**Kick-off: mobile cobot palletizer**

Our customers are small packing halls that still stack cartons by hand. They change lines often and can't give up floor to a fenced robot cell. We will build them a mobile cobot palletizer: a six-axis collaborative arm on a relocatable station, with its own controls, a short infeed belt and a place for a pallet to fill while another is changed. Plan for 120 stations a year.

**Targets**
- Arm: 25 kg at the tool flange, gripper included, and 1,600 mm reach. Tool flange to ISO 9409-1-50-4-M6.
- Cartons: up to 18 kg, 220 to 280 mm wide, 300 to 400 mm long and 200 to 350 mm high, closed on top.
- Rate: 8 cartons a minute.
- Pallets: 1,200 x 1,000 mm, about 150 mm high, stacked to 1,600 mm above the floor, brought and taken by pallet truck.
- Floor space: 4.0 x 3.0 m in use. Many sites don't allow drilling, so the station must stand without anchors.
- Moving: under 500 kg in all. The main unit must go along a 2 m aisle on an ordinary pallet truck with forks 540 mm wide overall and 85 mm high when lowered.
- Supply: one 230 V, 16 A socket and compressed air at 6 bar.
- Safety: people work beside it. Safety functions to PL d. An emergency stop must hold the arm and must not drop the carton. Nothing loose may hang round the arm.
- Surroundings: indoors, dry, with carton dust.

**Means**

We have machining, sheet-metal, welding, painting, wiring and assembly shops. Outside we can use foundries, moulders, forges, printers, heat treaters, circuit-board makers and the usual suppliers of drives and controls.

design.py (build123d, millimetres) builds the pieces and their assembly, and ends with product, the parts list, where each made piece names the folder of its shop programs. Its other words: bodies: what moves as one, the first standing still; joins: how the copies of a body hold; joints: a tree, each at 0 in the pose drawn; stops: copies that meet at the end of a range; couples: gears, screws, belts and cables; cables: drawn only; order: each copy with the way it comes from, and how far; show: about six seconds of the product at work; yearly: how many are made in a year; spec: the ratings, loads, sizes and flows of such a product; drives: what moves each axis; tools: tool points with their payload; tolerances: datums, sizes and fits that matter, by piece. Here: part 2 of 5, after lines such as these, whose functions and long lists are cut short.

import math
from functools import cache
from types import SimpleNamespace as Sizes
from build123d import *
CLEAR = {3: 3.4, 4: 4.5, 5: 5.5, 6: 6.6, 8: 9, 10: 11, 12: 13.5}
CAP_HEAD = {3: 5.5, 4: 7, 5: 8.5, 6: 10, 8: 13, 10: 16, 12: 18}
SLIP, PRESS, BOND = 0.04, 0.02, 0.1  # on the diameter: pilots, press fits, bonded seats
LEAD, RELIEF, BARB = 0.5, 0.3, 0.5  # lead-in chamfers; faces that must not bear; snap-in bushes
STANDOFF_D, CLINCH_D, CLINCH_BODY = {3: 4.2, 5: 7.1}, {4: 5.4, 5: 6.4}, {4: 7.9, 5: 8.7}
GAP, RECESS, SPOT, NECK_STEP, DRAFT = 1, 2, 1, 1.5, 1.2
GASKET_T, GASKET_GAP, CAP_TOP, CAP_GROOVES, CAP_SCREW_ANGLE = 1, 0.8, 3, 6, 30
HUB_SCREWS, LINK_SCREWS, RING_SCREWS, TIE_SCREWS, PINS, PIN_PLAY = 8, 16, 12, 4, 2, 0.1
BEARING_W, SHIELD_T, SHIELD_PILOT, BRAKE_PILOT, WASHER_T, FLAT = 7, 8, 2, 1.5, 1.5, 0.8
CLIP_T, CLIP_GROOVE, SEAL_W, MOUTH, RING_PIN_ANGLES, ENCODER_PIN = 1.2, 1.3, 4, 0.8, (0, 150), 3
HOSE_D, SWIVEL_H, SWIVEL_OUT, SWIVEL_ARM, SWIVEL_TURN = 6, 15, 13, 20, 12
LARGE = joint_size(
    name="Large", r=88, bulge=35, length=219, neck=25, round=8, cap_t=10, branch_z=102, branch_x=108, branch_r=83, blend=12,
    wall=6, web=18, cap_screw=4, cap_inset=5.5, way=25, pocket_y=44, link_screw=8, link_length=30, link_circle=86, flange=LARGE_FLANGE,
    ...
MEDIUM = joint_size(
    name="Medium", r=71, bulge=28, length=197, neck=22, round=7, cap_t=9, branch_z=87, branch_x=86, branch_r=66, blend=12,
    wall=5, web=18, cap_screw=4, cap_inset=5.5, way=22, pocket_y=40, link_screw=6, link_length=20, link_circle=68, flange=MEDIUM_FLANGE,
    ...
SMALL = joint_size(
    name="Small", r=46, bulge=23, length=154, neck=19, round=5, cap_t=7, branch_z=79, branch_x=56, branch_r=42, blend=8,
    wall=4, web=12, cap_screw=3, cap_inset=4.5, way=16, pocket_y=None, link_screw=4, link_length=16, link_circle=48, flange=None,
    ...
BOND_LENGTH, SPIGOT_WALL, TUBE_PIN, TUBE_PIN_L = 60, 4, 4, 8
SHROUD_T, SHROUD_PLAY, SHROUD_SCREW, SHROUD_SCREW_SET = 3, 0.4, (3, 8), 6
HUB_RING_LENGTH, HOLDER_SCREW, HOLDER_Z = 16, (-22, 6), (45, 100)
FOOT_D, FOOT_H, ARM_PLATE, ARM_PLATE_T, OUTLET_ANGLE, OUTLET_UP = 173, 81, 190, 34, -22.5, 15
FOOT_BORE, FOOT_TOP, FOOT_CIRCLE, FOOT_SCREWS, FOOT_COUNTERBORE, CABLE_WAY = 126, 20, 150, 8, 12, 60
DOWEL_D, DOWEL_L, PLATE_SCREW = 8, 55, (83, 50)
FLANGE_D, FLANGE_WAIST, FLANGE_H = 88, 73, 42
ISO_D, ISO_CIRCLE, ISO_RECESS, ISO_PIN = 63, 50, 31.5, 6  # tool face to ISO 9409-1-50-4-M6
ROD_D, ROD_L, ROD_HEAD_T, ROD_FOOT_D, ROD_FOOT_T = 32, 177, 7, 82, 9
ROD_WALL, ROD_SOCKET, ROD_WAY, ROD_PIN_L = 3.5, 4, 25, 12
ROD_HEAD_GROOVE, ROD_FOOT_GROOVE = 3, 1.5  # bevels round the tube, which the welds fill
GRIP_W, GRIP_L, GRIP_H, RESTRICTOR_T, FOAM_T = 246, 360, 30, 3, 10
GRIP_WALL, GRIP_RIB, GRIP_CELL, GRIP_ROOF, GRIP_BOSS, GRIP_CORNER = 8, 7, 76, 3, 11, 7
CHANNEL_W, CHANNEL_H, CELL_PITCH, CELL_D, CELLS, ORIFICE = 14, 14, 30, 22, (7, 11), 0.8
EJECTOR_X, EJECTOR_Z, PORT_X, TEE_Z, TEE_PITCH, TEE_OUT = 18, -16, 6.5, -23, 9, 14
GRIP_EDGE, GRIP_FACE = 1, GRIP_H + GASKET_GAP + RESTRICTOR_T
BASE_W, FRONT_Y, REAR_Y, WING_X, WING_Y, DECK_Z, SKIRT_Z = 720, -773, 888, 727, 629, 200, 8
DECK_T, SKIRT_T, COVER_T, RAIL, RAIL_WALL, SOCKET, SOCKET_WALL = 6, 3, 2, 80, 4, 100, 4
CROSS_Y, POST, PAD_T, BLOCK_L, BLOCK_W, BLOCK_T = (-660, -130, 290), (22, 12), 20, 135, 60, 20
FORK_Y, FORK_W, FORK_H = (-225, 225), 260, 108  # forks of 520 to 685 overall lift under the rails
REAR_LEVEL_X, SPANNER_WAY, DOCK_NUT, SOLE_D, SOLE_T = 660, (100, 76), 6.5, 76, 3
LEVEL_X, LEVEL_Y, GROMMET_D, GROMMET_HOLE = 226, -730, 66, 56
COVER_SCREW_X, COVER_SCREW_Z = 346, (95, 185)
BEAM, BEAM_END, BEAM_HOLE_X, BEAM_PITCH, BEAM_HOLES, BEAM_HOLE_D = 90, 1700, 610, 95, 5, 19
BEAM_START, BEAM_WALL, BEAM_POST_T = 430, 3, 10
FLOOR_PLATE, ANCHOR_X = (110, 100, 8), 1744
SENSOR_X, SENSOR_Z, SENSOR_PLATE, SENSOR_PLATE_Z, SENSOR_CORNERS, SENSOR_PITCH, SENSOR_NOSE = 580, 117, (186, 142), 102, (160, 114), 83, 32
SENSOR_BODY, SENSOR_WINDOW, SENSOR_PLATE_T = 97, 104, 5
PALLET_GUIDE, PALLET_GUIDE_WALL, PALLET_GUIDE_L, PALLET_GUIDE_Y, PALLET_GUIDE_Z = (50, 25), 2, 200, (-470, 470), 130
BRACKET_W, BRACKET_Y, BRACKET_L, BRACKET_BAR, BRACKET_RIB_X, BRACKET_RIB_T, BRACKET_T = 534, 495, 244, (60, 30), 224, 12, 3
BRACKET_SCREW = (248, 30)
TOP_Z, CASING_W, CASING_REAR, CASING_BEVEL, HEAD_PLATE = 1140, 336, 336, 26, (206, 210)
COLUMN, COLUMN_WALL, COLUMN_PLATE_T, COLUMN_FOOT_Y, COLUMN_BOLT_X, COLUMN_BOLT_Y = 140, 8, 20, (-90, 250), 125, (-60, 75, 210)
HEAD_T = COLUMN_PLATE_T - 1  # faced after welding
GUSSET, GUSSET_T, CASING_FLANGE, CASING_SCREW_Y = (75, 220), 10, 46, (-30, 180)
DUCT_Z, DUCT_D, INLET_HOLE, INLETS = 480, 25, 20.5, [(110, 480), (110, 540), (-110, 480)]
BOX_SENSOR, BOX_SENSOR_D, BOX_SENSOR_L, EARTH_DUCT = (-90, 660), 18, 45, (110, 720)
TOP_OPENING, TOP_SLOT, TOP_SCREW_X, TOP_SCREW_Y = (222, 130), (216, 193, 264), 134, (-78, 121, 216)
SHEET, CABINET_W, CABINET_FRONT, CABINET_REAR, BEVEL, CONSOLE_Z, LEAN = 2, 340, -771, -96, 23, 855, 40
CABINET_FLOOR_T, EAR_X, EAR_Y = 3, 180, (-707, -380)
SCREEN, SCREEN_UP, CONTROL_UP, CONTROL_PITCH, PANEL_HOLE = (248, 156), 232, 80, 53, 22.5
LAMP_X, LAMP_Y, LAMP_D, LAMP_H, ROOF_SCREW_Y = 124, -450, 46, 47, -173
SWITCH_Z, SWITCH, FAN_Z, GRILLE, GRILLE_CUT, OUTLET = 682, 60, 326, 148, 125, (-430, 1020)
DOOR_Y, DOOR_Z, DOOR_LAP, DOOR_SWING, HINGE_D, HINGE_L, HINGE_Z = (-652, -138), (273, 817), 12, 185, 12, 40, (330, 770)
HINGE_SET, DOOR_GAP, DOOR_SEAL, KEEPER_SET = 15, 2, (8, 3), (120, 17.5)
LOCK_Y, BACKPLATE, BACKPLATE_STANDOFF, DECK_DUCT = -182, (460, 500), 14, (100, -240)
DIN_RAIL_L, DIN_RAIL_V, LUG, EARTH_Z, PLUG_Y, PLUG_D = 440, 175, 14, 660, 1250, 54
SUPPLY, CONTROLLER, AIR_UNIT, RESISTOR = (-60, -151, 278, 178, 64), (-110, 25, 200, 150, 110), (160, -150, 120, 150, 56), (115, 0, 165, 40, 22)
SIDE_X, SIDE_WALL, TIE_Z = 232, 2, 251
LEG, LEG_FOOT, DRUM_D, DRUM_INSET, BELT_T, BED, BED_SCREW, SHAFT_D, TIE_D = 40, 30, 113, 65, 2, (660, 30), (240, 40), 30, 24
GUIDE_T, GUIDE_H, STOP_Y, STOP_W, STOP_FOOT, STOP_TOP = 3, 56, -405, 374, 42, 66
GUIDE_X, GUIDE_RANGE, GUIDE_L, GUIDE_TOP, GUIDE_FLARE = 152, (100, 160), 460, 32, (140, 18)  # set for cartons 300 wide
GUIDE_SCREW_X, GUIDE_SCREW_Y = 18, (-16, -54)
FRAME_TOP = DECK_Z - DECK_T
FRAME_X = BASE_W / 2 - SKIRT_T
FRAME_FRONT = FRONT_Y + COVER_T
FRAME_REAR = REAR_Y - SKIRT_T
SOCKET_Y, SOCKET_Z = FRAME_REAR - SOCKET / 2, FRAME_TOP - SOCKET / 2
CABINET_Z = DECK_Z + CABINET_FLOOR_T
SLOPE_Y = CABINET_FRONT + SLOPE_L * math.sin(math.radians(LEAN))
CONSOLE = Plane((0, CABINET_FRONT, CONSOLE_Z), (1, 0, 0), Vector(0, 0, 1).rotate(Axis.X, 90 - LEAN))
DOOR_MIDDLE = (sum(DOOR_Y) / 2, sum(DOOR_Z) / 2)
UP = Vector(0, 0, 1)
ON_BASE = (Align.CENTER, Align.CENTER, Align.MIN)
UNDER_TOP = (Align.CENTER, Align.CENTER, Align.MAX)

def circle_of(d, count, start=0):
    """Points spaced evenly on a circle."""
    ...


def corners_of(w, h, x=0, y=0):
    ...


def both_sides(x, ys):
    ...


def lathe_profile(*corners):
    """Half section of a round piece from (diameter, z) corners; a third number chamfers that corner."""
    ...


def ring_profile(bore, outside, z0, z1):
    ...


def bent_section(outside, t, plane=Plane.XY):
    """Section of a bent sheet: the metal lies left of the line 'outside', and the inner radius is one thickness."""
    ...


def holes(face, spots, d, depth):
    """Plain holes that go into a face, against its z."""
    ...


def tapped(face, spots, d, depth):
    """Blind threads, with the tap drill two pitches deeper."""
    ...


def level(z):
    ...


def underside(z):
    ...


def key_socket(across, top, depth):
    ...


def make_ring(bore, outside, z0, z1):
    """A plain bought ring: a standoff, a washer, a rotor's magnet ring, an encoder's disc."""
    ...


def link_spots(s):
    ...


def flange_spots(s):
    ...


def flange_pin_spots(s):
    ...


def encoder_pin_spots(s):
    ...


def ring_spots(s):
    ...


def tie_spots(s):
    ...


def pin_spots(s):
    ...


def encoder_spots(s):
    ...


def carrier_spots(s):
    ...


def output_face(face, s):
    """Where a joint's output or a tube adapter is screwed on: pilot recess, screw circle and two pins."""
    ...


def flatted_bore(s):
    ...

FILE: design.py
def ball_ring(s, d, play):
    race, middle = s.seat + 0.32 * (s.bearing_d - s.seat) + play, BEARING_W / 2
    with BuildPart() as ring:
        revolve(lathe_profile((d, 0), (race, 0), (race, middle - 1.5), (race + 3, middle), (race, middle + 1.5), (race, BEARING_W), (d, BEARING_W)))
    return ring.part


def make_ball_inner(s):
    return ball_ring(s, s.seat, 0)


def make_ball_outer(s):
    return ball_ring(s, s.bearing_d, 0.1)


def make_brake(s):
    """Magnet, springs, armature and counter plate; its spigot centres it in the end shield, and two pins centre the encoders on it."""
    disc, spigot, z = 0.88 * s.stator_d, s.bearing_d - SLIP / 2, s.brake_z
    with BuildPart() as brake:
        revolve(lathe_profile((s.seat + 7, s.clip_z), (spigot, s.clip_z, 0.3), (spigot, z), (s.sleeve_d, z), (s.sleeve_d, s.encoder_z), (s.seat + 7, s.encoder_z),
                              (s.seat + 7, z + 5), (disc, z + 5), (disc, z + 2), (s.seat + 7, z + 2)))
        holes(level(s.encoder_z), tie_spots(s), CLEAR[s.tie_screw], s.brake_t)
        holes(level(s.encoder_z), tie_spots(s), CAP_HEAD[s.tie_screw] + 2.5, s.encoder_z - s.tie_z)
        holes(level(s.encoder_z), encoder_spots(s) + carrier_spots(s), 3, s.stack_depth)
        holes(level(s.encoder_z), encoder_pin_spots(s), ENCODER_PIN, 5)
    return brake.part


def make_brake_disc(s):
    """The lining floats on its hub's spline; they are drawn as one."""
    disc, z = 0.88 * s.stator_d - 1, s.brake_z
    with BuildPart() as hub:
        revolve(lathe_profile((0, s.drum_z), (s.seat + 6, s.drum_z), (s.seat + 6, z + 2.1), (disc, z + 2.1), (disc, z + 4.9), (s.seat + 6, z + 4.9), (s.seat + 6, z + 10), (0, z + 10)))
        extrude(flatted_bore(s), s.encoder_z, mode=Mode.SUBTRACT)
    return hub.part


def make_encoder(s, z):
    """The fixed part of a capacitive ring encoder."""
    with BuildPart() as encoder:
        revolve(ring_profile(s.seat + 13, s.sleeve_d, z, z + s.encoder_t))
        for spots, d in ((encoder_spots(s), CLEAR[3]), (encoder_pin_spots(s), ENCODER_PIN + SLIP), (carrier_spots(s), 6.5)):
            holes(level(z + s.encoder_t), spots, d, s.encoder_t)
    return encoder.part


def make_retaining_ring(s):
    with BuildPart() as ring:
        revolve(ring_profile(s.seat - 1, s.seat + 3, 0, CLIP_T), revolution_arc=352)
    return ring.part


def make_support_bush(s):
    """A slit clip bearing for a cut hole."""
    seat, under, top = s.tube_d + 3, s.carrier_z, s.top_z
    with BuildPart() as bush:
        revolve(lathe_profile((s.tube_d, under - 1), (seat - 0.6, under - 1), (seat + 2 * BARB, under), (seat, under), (seat, top), (seat + 5, top), (seat + 5, top + 1), (s.tube_d, top + 1)))
    return bush.part


# ---------------------------------------------------------------- links
def tube_seat(end):
    """Diameter and bore of the spigot that the tube is bonded over, and the level of its tip."""
    spigot = end.tube.d - 2 * end.tube.wall - 2 * BOND
    return spigot, round(spigot) - 2 * SPIGOT_WALL, end.length + BOND_LENGTH


def cross_pin(tube, z):
    """Where a pin through tube and spigot clocks the bond, on the tube's rear side."""
    return Plane((tube.rear * tube.d / 2, 0, z), UP, (tube.rear, 0, 0))


def end_pin(end):
    return cross_pin(end.tube, end.length + BOND_LENGTH / 2)


def make_adapter(end):
    """A link's outer end; it is screwed to a housing's branch through the tube, from the link's open inner end."""
    s, (spigot, bore, tip), way = end.joint, tube_seat(end), end.joint.way + 3
    with BuildPart() as adapter:
        revolve(lathe_profile((way, -RECESS, LEAD), (s.spigot - SLIP, -RECESS, LEAD), (s.spigot - SLIP, RELIEF), (end.foot_d, RELIEF, LEAD), (end.foot_d, end.foot), (end.collar_d, end.cone),
                              (end.collar_d, end.length, 1), (spigot, end.length), (spigot, tip, 1), (bore, tip, LEAD), (bore, end.web), (way, end.web)))
        holes(level(end.web), link_spots(s), CLEAR[s.link_screw], end.web + RECESS)
        holes(level(end.web), pin_spots(s), s.pin + PIN_PLAY, end.web + RECESS)
        holes(end_pin(end), [(0, 0)], TUBE_PIN, 2 * TUBE_PIN_L)
    return adapter.part


def neck_of(end):
    """The diameter under a shroud."""
    return end.collar_d - 2 * SHROUD_T


def shroud_screw(end):
    """Where one screw holds a shroud, in line with the cross pin."""
    return Plane((end.tube.rear * end.collar_d / 2, 0, end.length - SHROUD_SCREW_SET), UP, (end.tube.rear, 0, 0))


def make_flanged_adapter(end):
    """A link's open inner end; its flange is screwed to a housing's branch from outside, under the shroud."""
    s, flange, (spigot, bore, tip), neck = end.joint, end.joint.flange, tube_seat(end), neck_of(end)
    with BuildPart() as adapter:
        revolve(lathe_profile((bore, 0.5 - RECESS, LEAD), (s.spigot - SLIP, 0.5 - RECESS, LEAD), (s.spigot - SLIP, 0), (flange.d, 0, LEAD), (flange.d, flange.t, LEAD), (neck, flange.t, 0.5),
                              (neck, end.length, LEAD), (spigot, end.length), (spigot, tip, 1), (bore, tip, LEAD)))
        tapped(shroud_screw(end).offset(-SHROUD_T), [(0, 0)], SHROUD_SCREW[0], SHROUD_SCREW[1] - 1)
        holes(level(flange.t), flange_spots(s), CLEAR[flange.screw], flange.t)
        holes(level(flange.t), flange_pin_spots(s), s.pin + PIN_PLAY, flange.t)
        holes(end_pin(end), [(0, 0)], TUBE_PIN, 2 * TUBE_PIN_L)
    return adapter.part


def make_shroud(end):
    """The cone over a flange's screws; with its own screw out, it slides up the tube."""
    bore, skirt = neck_of(end) + SHROUD_PLAY, end.foot_d - 2 * SHROUD_T
    with BuildPart() as shroud:
        revolve(lathe_profile((skirt, RELIEF), (end.foot_d, RELIEF, LEAD), (end.foot_d, end.foot), (end.collar_d, end.cone), (end.collar_d, end.length, 1),
                              (bore, end.length), (bore, end.cone), (skirt, end.foot)))
        holes(shroud_screw(end), [(0, 0)], CLEAR[SHROUD_SCREW[0]], SHROUD_T + 1)
    return shroud.part


def tube_length(axes, first, second):
    return axes - sum(end.joint.branch_x + end.length for end in (first, second))


def make_carbon_tube(axes, first, second):
    tube, far = first.tube, first.length + tube_length(axes, first, second)
    with BuildPart() as link:
        revolve(ring_profile(tube.d - 2 * tube.wall, tube.d, first.length, far))
        for z in (first.length + BOND_LENGTH / 2, far - BOND_LENGTH / 2):
            holes(cross_pin(tube, z), [(0, 0)], TUBE_PIN, 2 * tube.wall)
    return link.part


def make_elbow_hub():
    """Takes the place of a drive in the forearm's housing, and is screwed to the output of J3."""
    s = MEDIUM
    with BuildPart() as hub:
        revolve(lathe_profile((s.way, 0), (s.ring_d - SLIP, 0, LEAD), (s.ring_d - SLIP, -s.ledge_z, LEAD), (s.sleeve_d, -s.ledge_z, LEAD), (s.sleeve_d, -s.web), (s.way, -s.web)))
        output_face(Plane.XY, s)
        tapped(underside(-s.ledge_z), ring_spots(s), s.ring_screw, HUB_RING_LENGTH - s.ledge_t + SPOT + 2)
        tapped(underside(-s.web), [HOLDER_SCREW], 4, 8.5)
    return hub.part


def make_fuse_holder():
    """Stands on the elbow hub, under the forearm's cap; the bus comes in from below, and leaves thinner at the side."""
    (x, y), (low, high), floor = HOLDER_SCREW, HOLDER_Z, MEDIUM.web
    with BuildPart() as holder:
        with BuildSketch(Plane.XZ.offset(-y)):
            Polygon((x - 5, floor), (x + 10, floor), (x + 10, low), (8, low), (8, high), (x + 6, high), (x + 6, floor + 3), (x - 5, floor + 3), align=None)
        extrude(amount=8, both=True)
        holes(level(floor + 3), [HOLDER_SCREW], CLEAR[4], 3)
    return holder.part


def foot_spots():
    return circle_of(FOOT_CIRCLE, FOOT_SCREWS)


def dowel_spots():
    return circle_of(FOOT_CIRCLE, 2, 90 + 180 / FOOT_SCREWS)


def plate_spots():
    return corners_of(2 * PLATE_SCREW[0], 2 * PLATE_SCREW[1]) + corners_of(2 * PLATE_SCREW[1], 2 * PLATE_SCREW[0])


def foot_outlet():
    way = Vector(1, 0, 0).rotate(Axis.Z, OUTLET_ANGLE)
    return Plane(way * FOOT_D / 2 + UP * (OUTLET_UP - FOOT_H), UP, way)


def make_outlet_cap():
    """Shuts the foot's side outlet, which takes the cable when the arm stands on a table."""
    with BuildPart() as cap:
        revolve(lathe_profile((0, -12), (16, -12, 0.8), (16, 0), (26, 0), (26, 14, 2), (0, 14)))
        key_socket(8, 14, 6)
    return cap.part


def make_arm_foot():
    with BuildPart() as foot:
        revolve(lathe_profile((LARGE.way, 0), (FOOT_D, 0, LEAD), (FOOT_D, -FOOT_H, LEAD), (FOOT_BORE, -FOOT_H, LEAD), (FOOT_BORE, -FOOT_TOP), (LARGE.way, -FOOT_TOP)))
        output_face(Plane.XY, LARGE)
        holes(foot_outlet(), [(0, 0)], 16, FOOT_D / 4)
        tapped(underside(-FOOT_H), foot_spots(), 10, 21)
        holes(level(14 - FOOT_H), dowel_spots(), DOWEL_D, 14)
    return foot.part


def make_arm_plate():
    with BuildPart() as plate:
        with BuildSketch():
            RectangleRounded(ARM_PLATE, ARM_PLATE, 4)
        extrude(amount=ARM_PLATE_T)
        holes(level(ARM_PLATE_T), [(0, 0)], CABLE_WAY, ARM_PLATE_T)
        holes(level(ARM_PLATE_T), dowel_spots(), DOWEL_D, ARM_PLATE_T)
        holes(level(ARM_PLATE_T), foot_spots(), CLEAR[10], ARM_PLATE_T)
        holes(underside(0), foot_spots(), 18, FOOT_COUNTERBORE)
        tapped(underside(0), plate_spots(), 10, 23)
    return plate.part


# ---------------------------------------------------------------- tool
def iso_spots():
    return circle_of(ISO_CIRCLE, 4, 45)


def gripper_pin_spots():
    return circle_of(ISO_CIRCLE, PINS)


def make_tool_flange():
    """Its lower face is ISO 9409-1-50-4-M6."""
    face = -FLANGE_H
    with BuildPart() as flange:
        revolve(lathe_profile((SMALL.way, 0), (FLANGE_D, 0, 1), (FLANGE_D, -8), (FLANGE_WAIST, -15), (FLANGE_WAIST, -23), (ISO_D, -28), (ISO_D, face, 1),
                              (ISO_RECESS, face, LEAD), (ISO_RECESS, face + 6), (SMALL.way, face + 6, LEAD)))
        output_face(Plane.XY, SMALL)
        tapped(underside(face), iso_spots(), 6, 11)
        holes(underside(face), [(ISO_CIRCLE / 2, 0)], ISO_PIN, 8)
    return flange.part


def make_rod_head():
    pilot, socket = ISO_RECESS - SLIP, ROD_D + 0.2
    with BuildPart() as head:
        revolve(lathe_profile((ROD_WAY, 4), (pilot, 4, LEAD), (pilot, 0), (ISO_D, 0, LEAD), (ISO_D, -ROD_HEAD_T, LEAD), (socket, -ROD_HEAD_T, ROD_HEAD_GROOVE),
                              (socket, ROD_SOCKET - ROD_HEAD_T), (ROD_WAY, ROD_SOCKET - ROD_HEAD_T)))
        holes(Plane.XY, iso_spots(), CLEAR[6], ROD_HEAD_T)
        holes(Plane.XY, [(ISO_CIRCLE / 2, 0)], ISO_PIN, ROD_HEAD_T)
    return head.part


def make_rod_tube():
    return make_ring(ROD_D - 2 * ROD_WALL, ROD_D, ROD_FOOT_T - ROD_SOCKET, ROD_L - ROD_HEAD_T + ROD_SOCKET)


def make_rod_foot():
    """The gripper's screws go in from above. Their holes lie under the head's screws, so that a driver reaches those through them."""
    socket = ROD_D + 0.2
    with BuildPart() as foot:
        revolve(lathe_profile((ROD_WAY, 0, 0.3), (ROD_FOOT_D, 0, LEAD), (ROD_FOOT_D, ROD_FOOT_T, 1), (socket, ROD_FOOT_T, ROD_FOOT_GROOVE),
                              (socket, ROD_FOOT_T - ROD_SOCKET), (ROD_WAY, ROD_FOOT_T - ROD_SOCKET)))
        with Locations(level(ROD_FOOT_T)), Locations(*iso_spots()):
            CounterSinkHole(CLEAR[6] / 2, 2.24 * 6 / 2, ROD_FOOT_T, 90)
        holes(underside(0), gripper_pin_spots(), ISO_PIN + PIN_PLAY, ROD_PIN_L / 2)
    return foot.part


def gripper_pockets():
    """The nine vacuum chambers as (x, y, width, length, depth); the middle one has a thick roof for the rod."""
    edge = GRIP_CELL / 2 + GRIP_RIB
    bands = [[(-(half + edge) / 2, half - edge), (0, GRIP_CELL), ((half + edge) / 2, half - edge)] for half in (GRIP_W / 2 - GRIP_WALL, GRIP_L / 2 - GRIP_WALL)]
    return [(x, y, w, l, GRIP_H - (GRIP_ROOF if x or y else GRIP_BOSS)) for x, w in bands[0] for y, l in bands[1]]


def gripper_channels():
    """Notches in the ribs that join the chambers, as (x, y, angle)."""
    rib = (GRIP_CELL + GRIP_RIB) / 2
    rows = sorted({y for _, y, *_ in gripper_pockets()})
    return [(x, y, 0) for x, y in both_sides(rib, rows)] + [(0, y, 90) for y in (-rib, rib)]


def gripper_screw_spots():
    rib, x, y = (GRIP_CELL + GRIP_RIB) / 2, (GRIP_W - GRIP_WALL) / 2 - 1, (GRIP_L - GRIP_WALL) / 2 - 1
    return corners_of(2 * x - 2, 2 * y - 2) + corners_of(2 * x, 2 * rib) + corners_of(2 * rib, 2 * y) + corners_of(2 * rib, 2 * rib)


def ejector_face():
    return Plane((0, GRIP_L / 2, EJECTOR_Z), (1, 0, 0), (0, 1, 0))


def make_gripper_body():
    with BuildPart() as body:
        with BuildSketch():
            RectangleRounded(GRIP_W, GRIP_L, 3)
        extrude(amount=-GRIP_H)
        chamfer(body.edges().group_by(Axis.Z)[-1], GRIP_EDGE)
        for x, y, w, l, depth in gripper_pockets():
            with BuildSketch(level(-GRIP_H)), Locations((x, y)):
                RectangleRounded(w, l, GRIP_CORNER)
            extrude(amount=depth, mode=Mode.SUBTRACT)
        with Locations(*[Pos(x, y, -GRIP_H) * Rot(0, 0, angle) for x, y, angle in gripper_channels()]):
            Box(GRIP_RIB + 2, CHANNEL_W, CHANNEL_H, align=ON_BASE, mode=Mode.SUBTRACT)
        holes(Plane.XY, iso_spots(), 6, GRIP_BOSS)
        holes(Plane.XY, gripper_pin_spots(), ISO_PIN, ROD_PIN_L / 2 + 1.5)
        holes(Plane.XY, [(PORT_X, 0)], 8, GRIP_BOSS)
        holes(Plane.XY, [(-PORT_X, 0)], 5, GRIP_BOSS)
        holes(ejector_face(), both_sides(EJECTOR_X, [0]), 16, GRIP_WALL)
        tapped(underside(-GRIP_H), gripper_screw_spots(), 3, 8)
    return body.part


def make_gripper_gasket():
    """Lies on rim and ribs, squeezed by a fifth."""
    with BuildPart() as gasket:
        with BuildSketch():
            RectangleRounded(GRIP_W - 0.6, GRIP_L - 0.6, 3)
            for x, y, w, l, _ in gripper_pockets():
                with Locations((x, y)):
                    RectangleRounded(w, l, GRIP_CORNER, mode=Mode.SUBTRACT)
            with Locations(*gripper_screw_spots()):
                Circle(CLEAR[3] / 2, mode=Mode.SUBTRACT)
        extrude(amount=GASKET_T)
    return gasket.part


def cell_spots():
    return [(CELL_PITCH * (i - (CELLS[0] - 1) / 2), CELL_PITCH * (k - (CELLS[1] - 1) / 2)) for i in range(CELLS[0]) for k in range(CELLS[1])]


def make_restrictor_plate():
    """One small orifice for each cell, so that uncovered cells leak little."""
    with BuildPart() as plate:
        with BuildSketch():
            RectangleRounded(GRIP_W, GRIP_L, 3)
            with Locations(*cell_spots()):
                Circle(ORIFICE / 2, mode=Mode.SUBTRACT)
        extrude(amount=RESTRICTOR_T)
        with Locations(underside(0)), Locations(*gripper_screw_spots()):
            CounterSinkHole(CLEAR[3] / 2, 2.24 * 3 / 2, RESTRICTOR_T, 90)
    return plate.part


def make_foam_pad():
    with BuildPart() as pad:
        with BuildSketch():
            RectangleRounded(GRIP_W, GRIP_L, 3)
            with Locations(*cell_spots()):
                Circle(CELL_D / 2, mode=Mode.SUBTRACT)
        extrude(amount=FOAM_T)
    return pad.part


def make_ejector():
    """Multi-stage cartridge: air in at the tip, suction at the waist, exhaust through the head."""
    with BuildPart() as ejector:
        revolve(lathe_profile((4, -96), (10, -96), (10, -84), (13.5, -82), (13.5, -50), (10, -50), (10, -42), (13.5, -42), (13.5, -GRIP_WALL), (16, -GRIP_WALL),
                              (16, 0), (21, 0), (21, 3, 0.5), (9, 3), (4, -60)))
        holes(Plane((0, 5, -46), (1, 0, 0), (0, 1, 0)), [(0, 0)], 5, 10)
    return ejector.part


def make_air_fitting():
    with BuildPart() as fitting:
        revolve(lathe_profile((4, TEE_Z + 3), (HOSE_D, TEE_Z + 3, 0.3), (HOSE_D, -GRIP_BOSS), (8, -GRIP_BOSS), (8, 0), (11, 0), (11, 16), (6, 16), (6, 4), (4, 4)))
    return fitting.part


def make_air_tee():
    """Grips the fitting's stem inside the chamber, and has an outlet for each ejector."""
    outlets = Plane((0, TEE_OUT, TEE_Z), (1, 0, 0), (0, 1, 0))
    with BuildPart() as tee:
        with Locations((0, 0, TEE_Z)):
            Cylinder(5.5, -GRIP_BOSS - 1 - TEE_Z, align=ON_BASE)
        with BuildSketch(outlets):
            SlotCenterToCenter(TEE_PITCH, 8.5)
        extrude(amount=-TEE_OUT - 6)
        holes(level(-GRIP_BOSS), [(0, 0)], HOSE_D, -GRIP_BOSS - TEE_Z)
        holes(outlets, both_sides(TEE_PITCH / 2, [0]), 4, TEE_OUT + 2)
    return tee.part


def make_vacuum_switch():
    with BuildPart() as switch:
        revolve(lathe_profile((0, -8), (5, -8), (5, 0), (10, 0), (10, 26, 1), (0, 26)))
    return switch.part


# ---------------------------------------------------------------- base
def facing(axis, at):
    """A face square to X or Y that looks outward from the middle; on it, the second coordinate is the height."""
    sign = 1 if axis[0] == "+" else -1
    if axis[1] == "X":
        return Plane((at, 0, 0), (0, sign, 0), (sign, 0, 0))
    return Plane((0, at, 0), (-sign, 0, 0), (0, sign, 0))


def box_section(w, h, wall, plane):
    with BuildSketch(plane) as section:
        RectangleRounded(w, h, 2 * wall)
        RectangleRounded(w - 2 * wall, h - 2 * wall, wall, mode=Mode.SUBTRACT)
    return section.sketch


def make_frame_tube(length):
    with BuildPart() as tube:
        extrude(box_section(RAIL, RAIL, RAIL_WALL, Plane.YZ), length / 2, both=True)
    return tube.part


RAIL_L, CROSS_L = FRAME_REAR - SOCKET - FRAME_FRONT - POST[1], 2 * (FRAME_X - RAIL)
DOCK_X = SIDE_X - LEG / 2


def make_cross_member():
    """The sensors' cables pass through it, above the forks."""
    with BuildPart() as member:
        add(make_frame_tube(CROSS_L))
        holes(facing("-Y", -RAIL / 2), [(DECK_DUCT[0], 0)], DUCT_D, RAIL)
    return member.part


def make_socket_tube():
    """Runs through both wings, and takes a pallet beam in each end."""
    with BuildPart() as tube:
        extrude(box_section(SOCKET, SOCKET, SOCKET_WALL, Plane.YZ), WING_X - SKIRT_T, both=True)
        holes(facing("+Y", SOCKET / 2), both_sides(BEAM_HOLE_X, [0]), CLEAR[12], SOCKET_WALL)
        holes(facing("-Y", -SOCKET / 2), both_sides(BEAM_HOLE_X, [0]), BEAM_HOLE_D, SOCKET_WALL)
    return tube.part


def make_corner_post():
    """Takes the front cover's screws."""
    with BuildPart() as post:
        with Locations((0, 0, SKIRT_Z)):
            Box(*POST, FRAME_TOP - SKIRT_Z, align=ON_BASE)
        holes(facing("-Y", -POST[1] / 2), [(0, z) for z in COVER_SCREW_Z], 6, POST[1])
    return post.part


def make_foot_block():
    """Welded under a rail or the socket tube."""
    with BuildPart() as block:
        with Locations((-BLOCK_W / 2, 0, 0)):
            Box(BLOCK_L, BLOCK_W, BLOCK_T, align=(Align.MIN, Align.CENTER, Align.MIN))
        holes(level(BLOCK_T), [(0, 0)], 20, BLOCK_T)
    return block.part


def column_bolts():
    return both_sides(COLUMN_BOLT_X, COLUMN_BOLT_Y)


def bracket_screws():
    return corners_of(2 * BRACKET_SCREW[0], 2 * BRACKET_SCREW[1], 0, BRACKET_Y)


def column_foot_outline():
    with BuildSketch() as outline:
        with Locations((0, sum(COLUMN_FOOT_Y) / 2)):
            Rectangle(CASING_W - 2 * SHEET, COLUMN_FOOT_Y[1] - COLUMN_FOOT_Y[0])
    return outline.sketch


def make_pedestal_pad():
    """Under the deck, between two cross members."""
    with BuildPart() as pad:
        extrude(column_foot_outline(), PAD_T)
        holes(level(PAD_T), column_bolts(), 12, PAD_T)
    return pad.part


def make_deck():
    wing_x, wing_y = WING_X - SKIRT_T, WING_Y + SKIRT_T
    right = [(FRAME_X, FRAME_FRONT), (FRAME_X, wing_y), (wing_x, wing_y), (wing_x, FRAME_REAR)]
    with BuildPart() as deck:
        with BuildSketch() as plan:
            Polygon(*right, *[(-x, y) for x, y in right[::-1]], align=None)
            for x, radius in ((FRAME_X, 2 * SKIRT_T), (wing_x, SKIRT_T)):
                fillet([v for v in plan.vertices() if abs(abs(v.X) - x) < 0.1 and abs(v.Y - wing_y) < 0.1], radius)
        extrude(amount=-DECK_T)
        for spots, d in ((both_sides(LEVEL_X, [LEVEL_Y]), GROMMET_HOLE), (column_bolts(), CLEAR[12]), ([DECK_DUCT], DUCT_D + 7), (both_sides(EAR_X, EAR_Y) + bracket_screws(), 6)):
            holes(Plane.XY, spots, d, DECK_T)
    return deck.part


def make_right_skirt():
    outside = [(BASE_W / 2, FRAME_FRONT), (BASE_W / 2, WING_Y), (WING_X, WING_Y), (WING_X, FRAME_REAR)]
    with BuildPart() as skirt:
        extrude(bent_section(outside, SKIRT_T, level(SKIRT_Z)), DECK_Z - SKIRT_Z)
        with Locations(*[(BASE_W / 2, y, SKIRT_Z) for y in FORK_Y]):  # fork openings
            Box(4 * SKIRT_T, FORK_W, FORK_H, align=ON_BASE, mode=Mode.SUBTRACT)
        with Locations((WING_X, SOCKET_Y, SOCKET_Z)):
            Box(4 * SKIRT_T, BEAM + 2, BEAM + 2, mode=Mode.SUBTRACT)
        with Locations((SENSOR_X, WING_Y, SENSOR_Z)):
            Box(SENSOR_WINDOW, 4 * SKIRT_T, SENSOR_WINDOW, mode=Mode.SUBTRACT)
        holes(facing("-Y", WING_Y), corners_of(*SENSOR_CORNERS, SENSOR_X, SENSOR_PLATE_Z), CLINCH_D[5], SKIRT_T)
    return skirt.part


def make_left_skirt():
    with BuildPart() as skirt:
        add(mirror(make_right_skirt(), Plane.YZ, mode=Mode.PRIVATE))
    return skirt.part


def make_rear_skirt():
    """Two notches let a spanner reach the rear feet."""
    with BuildPart() as skirt:
        with BuildSketch(), Locations((0, (DECK_Z + SKIRT_Z) / 2)):
            Rectangle(2 * WING_X, DECK_Z - SKIRT_Z)
        extrude(amount=-SKIRT_T)
        with Locations(*both_sides(REAR_LEVEL_X, [SKIRT_Z])):
            Box(*SPANNER_WAY, 4 * SKIRT_T, align=(Align.CENTER, Align.MIN, Align.CENTER), mode=Mode.SUBTRACT)
        holes(Plane.XY, both_sides(BEAM_HOLE_X, [SOCKET_Z]), CLEAR[12], SKIRT_T)
        holes(Plane.XY, both_sides(DOCK_X, [SOCKET_Z]), CLEAR[8], SKIRT_T)
    return skirt.part


def make_front_cover():
    with BuildPart() as cover:
        with BuildSketch(), Locations((0, (DECK_Z + SKIRT_Z) / 2)):
            RectangleRounded(BASE_W, DECK_Z - SKIRT_Z, 2)
        extrude(amount=-COVER_T)
        holes(Plane.XY, both_sides(COVER_SCREW_X, COVER_SCREW_Z), 7, COVER_T)
    return cover.part


def sensor_screws():
    return corners_of(SENSOR_PITCH, SENSOR_PITCH)


def sensor_plate_screws():
    return corners_of(*SENSOR_CORNERS, 0, SENSOR_PLATE_Z - SENSOR_Z)


def make_sensor_plate():
    """The pallet's stop: its screws are sunk, and the sensor's nose lies 1 behind its face."""
    middle = SENSOR_PLATE_Z - SENSOR_Z
    with BuildPart() as plate:
        with BuildSketch(), Locations((0, middle)):
            RectangleRounded(*SENSOR_PLATE, 10)
        extrude(amount=SENSOR_PLATE_T)
        holes(level(SENSOR_PLATE_T), [(0, 0)], SENSOR_NOSE + 2, SENSOR_PLATE_T)
        with Locations(level(SENSOR_PLATE_T)), Locations(*sensor_plate_screws(), *sensor_screws()):
            CounterSinkHole(CLEAR[5] / 2, 2.24 * 5 / 2, SENSOR_PLATE_T, 90)
    return plate.part


def make_pallet_sensor():
    nose = SENSOR_PLATE_T - 1
    with BuildPart() as sensor:
        with BuildSketch():
            RectangleRounded(SENSOR_BODY, SENSOR_BODY, 5)
        extrude(amount=-30)
        revolve(lathe_profile((0, 0), (SENSOR_NOSE, 0), (SENSOR_NOSE, nose, 1), (SENSOR_NOSE - 8, nose), (SENSOR_NOSE - 8, nose - 2), (0, nose - 2)))
        holes(Plane.XY, sensor_screws(), 5, 11)
    return sensor.part


def make_pallet_beam():
    """The bolt's head passes the front wall, and clamps the rear wall."""
    spots = [(BEAM_HOLE_X + k * BEAM_PITCH, 0) for k in range(BEAM_HOLES)]
    with BuildPart() as beam:
        extrude(box_section(BEAM, BEAM, BEAM_WALL, Plane.YZ.offset(BEAM_START)), BEAM_END - BEAM_START)
        holes(facing("-Y", -BEAM / 2), spots, BEAM_HOLE_D, BEAM_WALL)
        holes(facing("-Y", -BEAM / 2), spots, CLEAR[12], BEAM)
    return beam.part


def make_pallet_guide():
    """Holds a pallet out from the base, so that its load stays clear of the turning shoulder; it lies beside the fork openings and below the cartons."""
    with BuildPart() as guide:
        extrude(box_section(*PALLET_GUIDE, PALLET_GUIDE_WALL, Plane.XZ), PALLET_GUIDE_L / 2, both=True)
    return guide.part


def make_beam_post():
    """Closes the beam's end and stands on the floor plate."""
    with BuildPart() as post:
        Box(BEAM + 8, SOCKET_Z + BEAM / 2 + 4 - FLOOR_PLATE[2], BEAM_POST_T, align=(Align.CENTER, Align.MIN, Align.MIN))
    return post.part


def make_floor_plate():
    with BuildPart() as plate:
        with BuildSketch():
            RectangleRounded(FLOOR_PLATE[0], FLOOR_PLATE[1] + 10, 12)
        extrude(amount=FLOOR_PLATE[2])
        holes(level(FLOOR_PLATE[2]), [(ANCHOR_X - BEAM_END - BEAM_POST_T / 2, 0)], CLEAR[10], FLOOR_PLATE[2])
    return plate.part


def make_levelling_foot():
    """Set with a socket wrench through the deck, or by the hexagon at its base."""
    with BuildPart() as foot:
        revolve(lathe_profile((0, SOLE_T), (SOLE_D, SOLE_T), (SOLE_D, 8), (20, 24), (20, 160, 1), (0, 160)))
        with BuildSketch(level(160)):
            RegularPolygon(7, 6, major_radius=False)
        extrude(amount=14)
        with BuildSketch(level(20)):
            RegularPolygon(12, 6, major_radius=False)
        extrude(amount=14)
    return foot.part


def make_foot_sole():
    """Keeps the station from turning on the floor in a brake stop."""
    with BuildPart() as sole:
        Cylinder(SOLE_D / 2, SOLE_T, align=ON_BASE)
    return sole.part


def make_grommet(hole, outside, bore, grip):
    """Rubber ring with a groove for the sheet, whose upper face is z = 0."""
    with BuildPart() as grommet:
        revolve(lathe_profile((bore, 3, 1), (outside, 3, 1.5), (outside, 0), (hole, 0), (hole, -grip), (hole + 1.4, -grip), (hole - 1, -grip - 2), (bore, -grip - 2)))
    return grommet.part


def make_bracket_plate():
    with BuildPart() as plate:
        Box(BRACKET_W, BRACKET_L, BRACKET_T, align=ON_BASE)
        holes(level(BRACKET_T), [(x, y - BRACKET_Y) for x, y in bracket_screws()], CLEAR[6], BRACKET_T)
    return plate.part


def make_bracket_bar():
    with BuildPart() as bar:
        extrude(box_section(*BRACKET_BAR, 2, Plane.YZ), BRACKET_W / 2, both=True)
    return bar.part


def make_bracket_rib():
    with BuildPart() as rib:
        Box(BRACKET_RIB_T, BRACKET_L - 2 * BRACKET_BAR[0], BRACKET_BAR[1])
    return rib.part


# ---------------------------------------------------------------- pedestal
COLUMN_L = TOP_Z - DECK_Z - COLUMN_PLATE_T - HEAD_T
CASING_SCREW_Z = DECK_Z + COLUMN_PLATE_T / 2


def make_column():
    with BuildPart() as column:
        extrude(box_section(COLUMN, COLUMN, COLUMN_WALL, Plane.XY), COLUMN_L)
        holes(facing("-Y", -COLUMN / 2), [(0, DUCT_Z - DECK_Z - COLUMN_PLATE_T)], DUCT_D, COLUMN_WALL)
    return column.part


def make_column_foot():
    with BuildPart() as foot:
        extrude(column_foot_outline(), COLUMN_PLATE_T)
        holes(level(COLUMN_PLATE_T), column_bolts(), CLEAR[12], COLUMN_PLATE_T)
        for side in (1, -1):
            tapped(facing("+X" if side > 0 else "-X", side * (CASING_W / 2 - SHEET)), [(side * y, COLUMN_PLATE_T / 2) for y in CASING_SCREW_Y], 5, 10)
    return foot.part


def make_column_head():
    with BuildPart() as head:
        with BuildSketch(), Locations((0, (HEAD_PLATE[1] - ARM_PLATE) / 2)):
            RectangleRounded(*HEAD_PLATE, 4)
        extrude(amount=-HEAD_T)
        for spots, d in (([(0, 0)], CABLE_WAY), (plate_spots(), CLEAR[10]), (dowel_spots(), DOWEL_D)):
            holes(Plane.XY, spots, d, HEAD_T)
    return head.part


def make_gusset():
    w, h = GUSSET
    with BuildPart() as gusset:
        with BuildSketch():
            Polygon((12, 0), (w, 0), (w, 15), (15, h), (0, h), (0, 12), align=None)
        extrude(amount=GUSSET_T / 2, both=True)
    return gusset.part


def casing_plan():
    x, front = CASING_W / 2, CABINET_REAR + 1
    right = [(x, front), (x, CASING_REAR - CASING_BEVEL), (x - CASING_BEVEL, CASING_REAR)]
    return right + [(-x, y) for x, y in right[::-1]]


def make_pedestal_casing():
    """Wraps the column from behind; its two top flanges carry the cover."""
    x, top, front = CASING_W / 2, TOP_Z - SHEET, CABINET_REAR + 1
    with BuildPart() as casing:
        extrude(bent_section(casing_plan(), SHEET, level(DECK_Z)), top - 2 * SHEET - DECK_Z)
        for side in (1, -1):
            flange = [(side * x, top - 4 * SHEET), (side * x, top), (side * (x - CASING_FLANGE), top)][::side]
            extrude(bent_section(flange, SHEET, Plane.XZ.offset(-front)), CASING_REAR - CASING_BEVEL - 40 - front, dir=(0, 1, 0))
            holes(facing("+X" if side > 0 else "-X", side * x), [(side * y, CASING_SCREW_Z) for y in CASING_SCREW_Y], CLEAR[5], SHEET)
        holes(level(top), both_sides(TOP_SCREW_X, TOP_SCREW_Y), CLINCH_D[4], SHEET)
        holes(facing("+Y", CASING_REAR), [(-x, z) for x, z in INLETS], INLET_HOLE, SHEET)
        holes(facing("+Y", CASING_REAR), [(-BOX_SENSOR[0], BOX_SENSOR[1])], BOX_SENSOR_D + 0.5, SHEET)
    return casing.part


def make_top_cover():
    with BuildPart() as cover:
        with BuildSketch():
            Polygon(*casing_plan(), align=None)
            with Locations((0, TOP_OPENING[1])):
                Rectangle(TOP_OPENING[0], CASING_REAR, align=(Align.CENTER, Align.MAX), mode=Mode.SUBTRACT)
            with Locations((0, (TOP_SLOT[1] + TOP_SLOT[2]) / 2)):
                RectangleRounded(TOP_SLOT[0], TOP_SLOT[2] - TOP_SLOT[1], 3, mode=Mode.SUBTRACT)
        extrude(amount=-SHEET)
        holes(Plane.XY, both_sides(TOP_SCREW_X, TOP_SCREW_Y), CLEAR[4], SHEET)
    return cover.part


def make_inlet(bore):
    """Cable gland or air bulkhead, M20 x 1.5."""
    with BuildPart() as inlet:
        revolve(lathe_profile((bore, -10), (20, -10), (20, 0), (26, 0), (26, 5), (22, 5), (22, 22, 3), (bore, 22)))
    return inlet.part


def make_box_sensor():
    """Looks along the belt."""
    d = BOX_SENSOR_D
    with BuildPart() as sensor:
        revolve(lathe_profile((0, -BOX_SENSOR_L), (d - 2, -BOX_SENSOR_L), (d - 2, -20), (d, -20), (d, 0), (d + 6, 0), (d + 6, 4, 1), (d - 4, 4), (d - 4, 3), (0, 3)))
    return sensor.part


# ---------------------------------------------------------------- cabinet
def cabinet_plan():
    x = CABINET_W / 2
    right = [(x - BEVEL, CABINET_FRONT), (x, CABINET_FRONT + BEVEL), (x, CABINET_REAR)]
    return [(-x, y) for x, y in right[::-1]] + right


def under_console(y):
    """The height of the console's underside."""
    lean = math.radians(LEAN)
    return CONSOLE_Z - SHEET / math.sin(lean) + (y - CABINET_FRONT) / math.tan(lean)


def backplate_spots():
    return corners_of(BACKPLATE[0] - 24, BACKPLATE[1] - 24)

def make_cabinet_shell():
    """Both sides and the bevelled front, from one sheet."""
    x, top = CABINET_W / 2, TOP_Z - SHEET
    tangent = 2 * SHEET * math.tan(math.radians(22.5))
    side_y, bevel_l = CABINET_FRONT + BEVEL + tangent, BEVEL * math.sqrt(2) - 2 * tangent
    low, high = under_console(CABINET_FRONT), under_console(CABINET_FRONT + BEVEL - tangent / math.sqrt(2))
    knee = CABINET_FRONT + (top - low) * math.tan(math.radians(LEAN))
    with BuildPart() as shell:
        extrude(bent_section(cabinet_plan(), SHEET, level(CABINET_Z)), high - CABINET_Z)
        with Locations((0, CABINET_FRONT, low)):
            Box(2 * (x - BEVEL), 4 * SHEET, high - low, align=ON_BASE, mode=Mode.SUBTRACT)
        for side in (1, -1):
            along = Vector(side, 1, 0).normalized()
            with BuildSketch(Plane(Vector(side * (x - BEVEL), CABINET_FRONT, 0) + along * tangent, along, along.cross(UP))):
                Polygon((-8, low), (0, low), (bevel_l, high), (-8, high), align=None)
            extrude(amount=3 * SHEET, both=True, mode=Mode.SUBTRACT)
            with BuildSketch(Plane.YZ.offset(side * (x - SHEET / 2))) as cheek:
                Polygon((side_y, high), (CABINET_REAR, high), (CABINET_REAR, top), (knee, top), (side_y, under_console(side_y)), align=None)
                fillet(cheek.vertices().sort_by_distance((knee, top))[0], SHEET)
            extrude(amount=SHEET / 2, both=True)
        front, right, left = facing("-Y", CABINET_FRONT), facing("+X", x), facing("-X", -x)
        holes(front, [(0, SWITCH_Z)], PANEL_HOLE, SHEET)
        holes(left, [(-DOOR_MIDDLE[0] + u, DOOR_MIDDLE[1] + v) for u, v in backplate_spots()], STANDOFF_D[5], SHEET)
        door = (DOOR_Y[1] - DOOR_Y[0] - 2 * DOOR_LAP, DOOR_Z[1] - DOOR_Z[0] - 2 * DOOR_LAP)
        for face, spot, size in ((front, (0, FAN_Z), (GRILLE_CUT,) * 2), (left, (-OUTLET[0], OUTLET[1]), (GRILLE_CUT,) * 2), (right, DOOR_MIDDLE, door)):
            with BuildSketch(face), Locations(spot):
                RectangleRounded(*size, 2)
            extrude(amount=-SHEET, mode=Mode.SUBTRACT)
    return shell.part


def control_spots():
    return [(k * CONTROL_PITCH, CONTROL_UP) for k in range(-2, 3)]


def make_console():
    """The sloping panel and the cabinet's roof."""
    x, corner = CABINET_W / 2, BEVEL / math.sin(math.radians(LEAN))
    with BuildPart() as console:
        extrude(bent_section([(CABINET_REAR, TOP_Z), (SLOPE_Y, TOP_Z), (CABINET_FRONT, CONSOLE_Z)], SHEET, Plane.YZ), x, both=True)
        with BuildSketch(CONSOLE):
            for side in (1, -1):
                Polygon(*[(side * (x - BEVEL), 0), (side * x, 0), (side * x, corner)][::side], align=None)
            with Locations((0, SCREEN_UP)):
                RectangleRounded(SCREEN[0] - 15, SCREEN[1] - 15, 2)
        extrude(amount=-SHEET, mode=Mode.SUBTRACT)
        holes(CONSOLE, control_spots(), PANEL_HOLE, SHEET)
        holes(level(TOP_Z), both_sides(LAMP_X, [LAMP_Y]), PANEL_HOLE, SHEET)
        holes(level(TOP_Z), both_sides(LAMP_X, [ROOF_SCREW_Y]), CLINCH_D[4], SHEET)
    return console.part


def duct_spots():
    return [(0, DUCT_Z), *INLETS, BOX_SENSOR, EARTH_DUCT]


def make_cabinet_back():
    with BuildPart() as back:
        with BuildSketch(), Locations((0, CABINET_Z)):
            Rectangle(CABINET_W - 2 * SHEET, TOP_Z - SHEET - CABINET_Z, align=(Align.CENTER, Align.MIN))
        extrude(amount=SHEET)
        holes(level(SHEET), duct_spots(), DUCT_D, SHEET)
    return back.part


def make_cabinet_floor():
    """Four ears stand out under the shell, and are screwed to the deck."""
    with BuildPart() as floor:
        with BuildSketch():
            Polygon(*cabinet_plan(), align=None)
            with Locations(*[(0, y) for y in EAR_Y]):
                SlotCenterToCenter(2 * EAR_X, 18)
        extrude(amount=CABINET_FLOOR_T)
        holes(level(CABINET_FLOOR_T), both_sides(EAR_X, EAR_Y), CLEAR[6], CABINET_FLOOR_T)
        holes(level(CABINET_FLOOR_T), [DECK_DUCT], DUCT_D, CABINET_FLOOR_T)
    return floor.part


def keeper_spot():
    """A screw there stands in under the opening's top edge, so that the shut door can't be lifted off its pins."""
    return DOOR_Y[0] + KEEPER_SET[0] - DOOR_MIDDLE[0], DOOR_Z[1] - KEEPER_SET[1] - DOOR_MIDDLE[1]


def make_door():
    with BuildPart() as door:
        with BuildSketch():
            RectangleRounded(DOOR_Y[1] - DOOR_Y[0], DOOR_Z[1] - DOOR_Z[0], 4)
        extrude(amount=SHEET)
        holes(level(SHEET), [(LOCK_Y - DOOR_MIDDLE[0], 0)], PANEL_HOLE, SHEET)
        holes(level(SHEET), [keeper_spot()], CLINCH_D[5], SHEET)
    return door.part


def make_door_seal():
    """Squeezed by a third, which keeps the lock's cam tight."""
    w, h, (wide, thick) = DOOR_Y[1] - DOOR_Y[0] - 4, DOOR_Z[1] - DOOR_Z[0] - 4, DOOR_SEAL
    with BuildPart() as seal:
        with BuildSketch():
            Rectangle(w, h)
            Rectangle(w - 2 * wide, h - 2 * wide, mode=Mode.SUBTRACT)
        extrude(amount=-thick)
    return seal.part


def make_earth_stud():
    with BuildPart() as stud:
        revolve(lathe_profile((0, 0), (10, 0), (10, 2), (6, 2), (6, 16, 0.6), (0, 16)))
    return stud.part


def make_mains_plug():
    with BuildPart() as plug:
        revolve(lathe_profile((0, 0), (24, 0), (PLUG_D - 6, 24), (PLUG_D, 80), (PLUG_D, 90), (44, 90), (44, 126), (38, 126), (38, 92), (0, 92)))
        with Locations(*[(x, y, 92) for x, y in circle_of(17.5, 3)]):
            Cylinder(2.5, 32, align=ON_BASE)
    return plug.part


def make_hinge_pin():
    """Lower half of a weld-on hinge."""
    with BuildPart() as half:
        revolve(lathe_profile((0, -HINGE_L / 2), (HINGE_D - 1, -HINGE_L / 2, 2), (HINGE_D - 1, 0), (5, 0), (5, 14, 0.5), (0, 14)))
        with Locations((0, 3, -1)):
            Box(HINGE_D / 2, 22, 18, align=(Align.MAX, Align.MAX, Align.MAX))
    return half.part


def make_hinge_barrel():
    with BuildPart() as half:
        revolve(lathe_profile((0, 0), (HINGE_D - 1, 0), (HINGE_D - 1, HINGE_L / 2, 2), (0, HINGE_L / 2)))
        with Locations((0, 0, 3)):
            Box(HINGE_D / 2 - SHEET - DOOR_GAP, 28, 16, align=(Align.MAX, Align.MIN, Align.MIN))
        holes(underside(0), [(0, 0)], 5.1, 15)
    return half.part


def make_panel_device(*head, body=45):
    """What stands in a 22.5 panel hole: its head as (diameter, z) corners, a threaded neck and a contact block."""
    with BuildPart() as device:
        revolve(lathe_profile((0, -body), (20, -body), (20, -12), (22, -12), (22, 0), *head))
    return device.part


def make_push_button():
    return make_panel_device((26, 0), (26, 2, 1), (22, 2), (22, 4, 1), (0, 4))


def make_stop_button():
    return make_panel_device((27, 0), (27, 8, 1), (18, 8), (18, 16), (30, 18), (30, 26, 3), (0, 28))


def make_key_switch():
    with BuildPart() as switch:
        add(make_panel_device((22, 2), (19, 2), (19, 9, 1), (0, 9)))
        with BuildSketch():
            RectangleRounded(27, 27, 3)
        extrude(amount=4)
        with Locations((0, 0, 9)):
            Box(2, 9, 10, mode=Mode.SUBTRACT)
    return switch.part


def make_status_lamp():
    with BuildPart() as lamp:
        add(make_panel_device((LAMP_D, 0), (LAMP_D, LAMP_H - LAMP_D / 2), (0, LAMP_H - LAMP_D / 2), body=20))
        with Locations((0, 0, LAMP_H - LAMP_D / 2)):
            Sphere(LAMP_D / 2, arc_size1=0, align=ON_BASE)
    return lamp.part


def make_main_switch():
    with BuildPart() as switch:
        add(make_panel_device((46, 0), (46, 14, 2), (0, 14), body=14))
        with BuildSketch():
            RectangleRounded(SWITCH, SWITCH, 4)
        extrude(amount=7)
        with BuildSketch(level(14)):
            SlotOverall(42, 13, rotation=90)
        extrude(amount=18, taper=4)
    return switch.part


def make_switch_block():
    with BuildPart() as block:
        with Locations((0, 0, -SHEET)):
            Box(48, 56, 60, align=UNDER_TOP)
        holes(level(-SHEET), [(0, 0)], 22, 13)
    return block.part


def make_lock_body():
    with BuildPart() as body:
        revolve(lathe_profile((12.1, -12), (22, -12), (22, 0), (28, 0), (28, 4, 1.5), (16.1, 4), (16.1, 0), (12.1, 0)))
    return body.part


def make_lock_spindle():
    with BuildPart() as spindle:
        revolve(lathe_profile((0, -12.1), (12, -12.1), (12, 0.05), (16, 0.05), (16, 4), (0, 4)))
        with Locations((0, 0, -12.1)):
            Box(8, 8, 2.9, align=UNDER_TOP)
        with Locations((0, 0, 4)):
            Box(2, 12, 5, mode=Mode.SUBTRACT)
        holes(underside(-15), [(0, 0)], 5, 11)
    return spindle.part


def make_lock_cam():
    """Its cranked tip turns in behind the edge of the opening."""
    reach, wall = DOOR_Y[1] - LOCK_Y - 4, -2 * SHEET - DOOR_GAP
    with BuildPart() as cam:
        with BuildSketch(Plane.XZ):
            Polygon((-10, -15.1), (20, -15.1), (28, wall - 3), (reach, wall - 3), (reach, wall), (27, wall), (19, -12.1), (-10, -12.1), align=None)
        extrude(amount=8, both=True)
        with BuildSketch(Plane.YZ.offset(20)):  # ramps that draw the door onto its seal
            Polygon((3, wall), (8, wall - 1.8), (8, wall), align=None)
            mirror(about=Plane.YZ)
        extrude(amount=reach, mode=Mode.SUBTRACT)
        Box(8.1, 8.1, 40, mode=Mode.SUBTRACT)
    return cam.part


def screen_screws():
    return corners_of(SCREEN[0] - 80, SCREEN[1] - 60)


def make_touchscreen():
    with BuildPart() as screen:
        with BuildSketch():
            RectangleRounded(*SCREEN, 2)
        extrude(amount=2)
        with BuildSketch():
            RectangleRounded(SCREEN[0] - 16, SCREEN[1] - 16, 3)
        extrude(amount=-36)
        holes(underside(-36), screen_screws(), 4, 9)
    return screen.part


def make_screen_clamp():
    y = SCREEN[1] / 2
    with BuildPart() as clamp:
        extrude(bent_section([(-y, -SHEET), (-y, -38), (y, -38), (y, -SHEET)], 2, Plane.YZ), 8, both=True)
        holes(level(-36), [(0, y) for _, y in screen_screws()[:2]], CLEAR[4], 2)
    return clamp.part


def make_grille(proud, deep):
    """Louvred filter that snaps into a square cut-out; a deep one holds the fan."""
    slats, body = 13, GRILLE_CUT - 1
    with BuildPart() as grille:
        with BuildSketch():
            RectangleRounded(GRILLE, GRILLE, 6)
        extrude(amount=proud)
        with BuildSketch():
            RectangleRounded(body, body, 3)
        extrude(amount=-deep)
        with BuildSketch(Plane.XZ):
            for side in (1, -1):
                Polygon(*[(side * (body / 2 - 1), -SHEET), (side * (body / 2 - 1), -SHEET - 5), (side * (body / 2 + 1), -SHEET)][::side], align=None)
        extrude(amount=10, both=True)
        with Locations((0, 0, proud - 4)):
            Box(body - 4, body - 4, deep + proud, align=UNDER_TOP, mode=Mode.SUBTRACT)
        with Locations((0, 1, proud - 1)), GridLocations(0, (GRILLE - 8) / slats, 1, slats):
            Box(GRILLE - 10, 3, 10, rotation=(35, 0, 0), mode=Mode.SUBTRACT)
        if deep > 30:
            with Locations((0, 0, -deep)):
                Cylinder(24, 30, align=ON_BASE)
                with PolarLocations(0, 4):
                    Box(body - 2, 5, 3, align=ON_BASE)
    return grille.part


def unit_screws(unit):
    u, v, w, h, _ = unit
    return [(u + k * (w + LUG) / 2, v) if w > h else (u, v + k * (h + LUG) / 2) for k in (-1, 1)]


def backplate_screws():
    return [p for unit in (SUPPLY, CONTROLLER, AIR_UNIT, RESISTOR) for p in unit_screws(unit)] + both_sides(DIN_RAIL_L / 2 - 8, [DIN_RAIL_V])


def lugs(unit):
    with Locations(*unit_screws(unit)):
        Box(LUG, LUG, SHEET, align=ON_BASE)
    holes(level(SHEET), unit_screws(unit), CLEAR[4], SHEET)


def make_backplate():
    with BuildPart() as plate:
        with BuildSketch():
            RectangleRounded(*BACKPLATE, 4)
        extrude(amount=-SHEET)
        holes(Plane.XY, backplate_spots(), CLEAR[5], SHEET)
        holes(Plane.XY, backplate_screws(), CLINCH_D[4], SHEET)
    return plate.part


def make_plate_unit(unit, fins):
    """A ribbed case with two lugs, screwed on from the door's side."""
    u, v, w, h, deep = unit
    with BuildPart() as case:
        with Locations((u, v, 0)):
            Box(w, h, deep, align=ON_BASE)
        with Locations((u, v, deep)), GridLocations(w / (fins + 1), 0, fins, 1):
            Box(w / (fins + 1) / 2, 0.7 * h, 10, mode=Mode.SUBTRACT)
        lugs(unit)
    return case.part


def make_air_unit():
    """Filter-regulator with bowl, knob and gauge, and the solenoid valve and pressure switch beside it."""
    u, v, w, h, deep = AIR_UNIT
    with BuildPart() as unit:
        with Locations((u, v, 0)):
            Box(w, h, 10, align=ON_BASE)
            Box(w, 44, deep, align=ON_BASE)
        with Locations(Pos(u + w / 4, v, deep / 2 + 4) * Rot(90, 0, 0)):
            Cylinder(19, h - 6)
        with Locations((u + w / 4, v, deep)):
            Cylinder(18, 14, align=ON_BASE)
        with Locations((u - w / 4, v + 32, 0)):  # the pressure switch
            Cylinder(12, 40, align=ON_BASE)
        lugs(AIR_UNIT)
    return unit.part


def make_din_rail():
    """Top-hat rail to EN 60715, 35 x 7.5."""
    half = [(13.5, 0), (13.5, 6.5), (17.5, 6.5), (17.5, 7.5), (12.5, 7.5), (12.5, 1)]
    with BuildPart() as rail:
        with BuildSketch(Plane.YZ):
            Polygon(*half, *[(-y, z) for y, z in half[::-1]], align=None)
        extrude(amount=DIN_RAIL_L / 2, both=True)
        holes(level(1), both_sides(DIN_RAIL_L / 2 - 8, [0]), CLEAR[4], 1)
    return rail.part


def make_rail_unit(unit):
    """A case with stepped terminals, clipped on the 35 mm rail."""
    u, w, h, deep = unit
    with BuildPart() as case:
        with Locations((u, 0, 4)):
            Box(w, h, 0.7 * deep, align=ON_BASE)
            Box(w, 0.55 * h, deep, align=ON_BASE)
        with Locations((u, 0, 7)):
            Box(w, 35, 1, mode=Mode.SUBTRACT)
            Box(w, 33.4, 4, align=UNDER_TOP, mode=Mode.SUBTRACT)
    return case.part


# ---------------------------------------------------------------- infeed conveyor
def stop_screws():
    return both_sides(JACK_X, [STOP_Y - STOP_FOOT / 2 - GUIDE_T])


def guide_screws(x=GUIDE_X):
    return both_sides(x + GUIDE_SCREW_X, [STOP_Y + y for y in GUIDE_SCREW_Y])
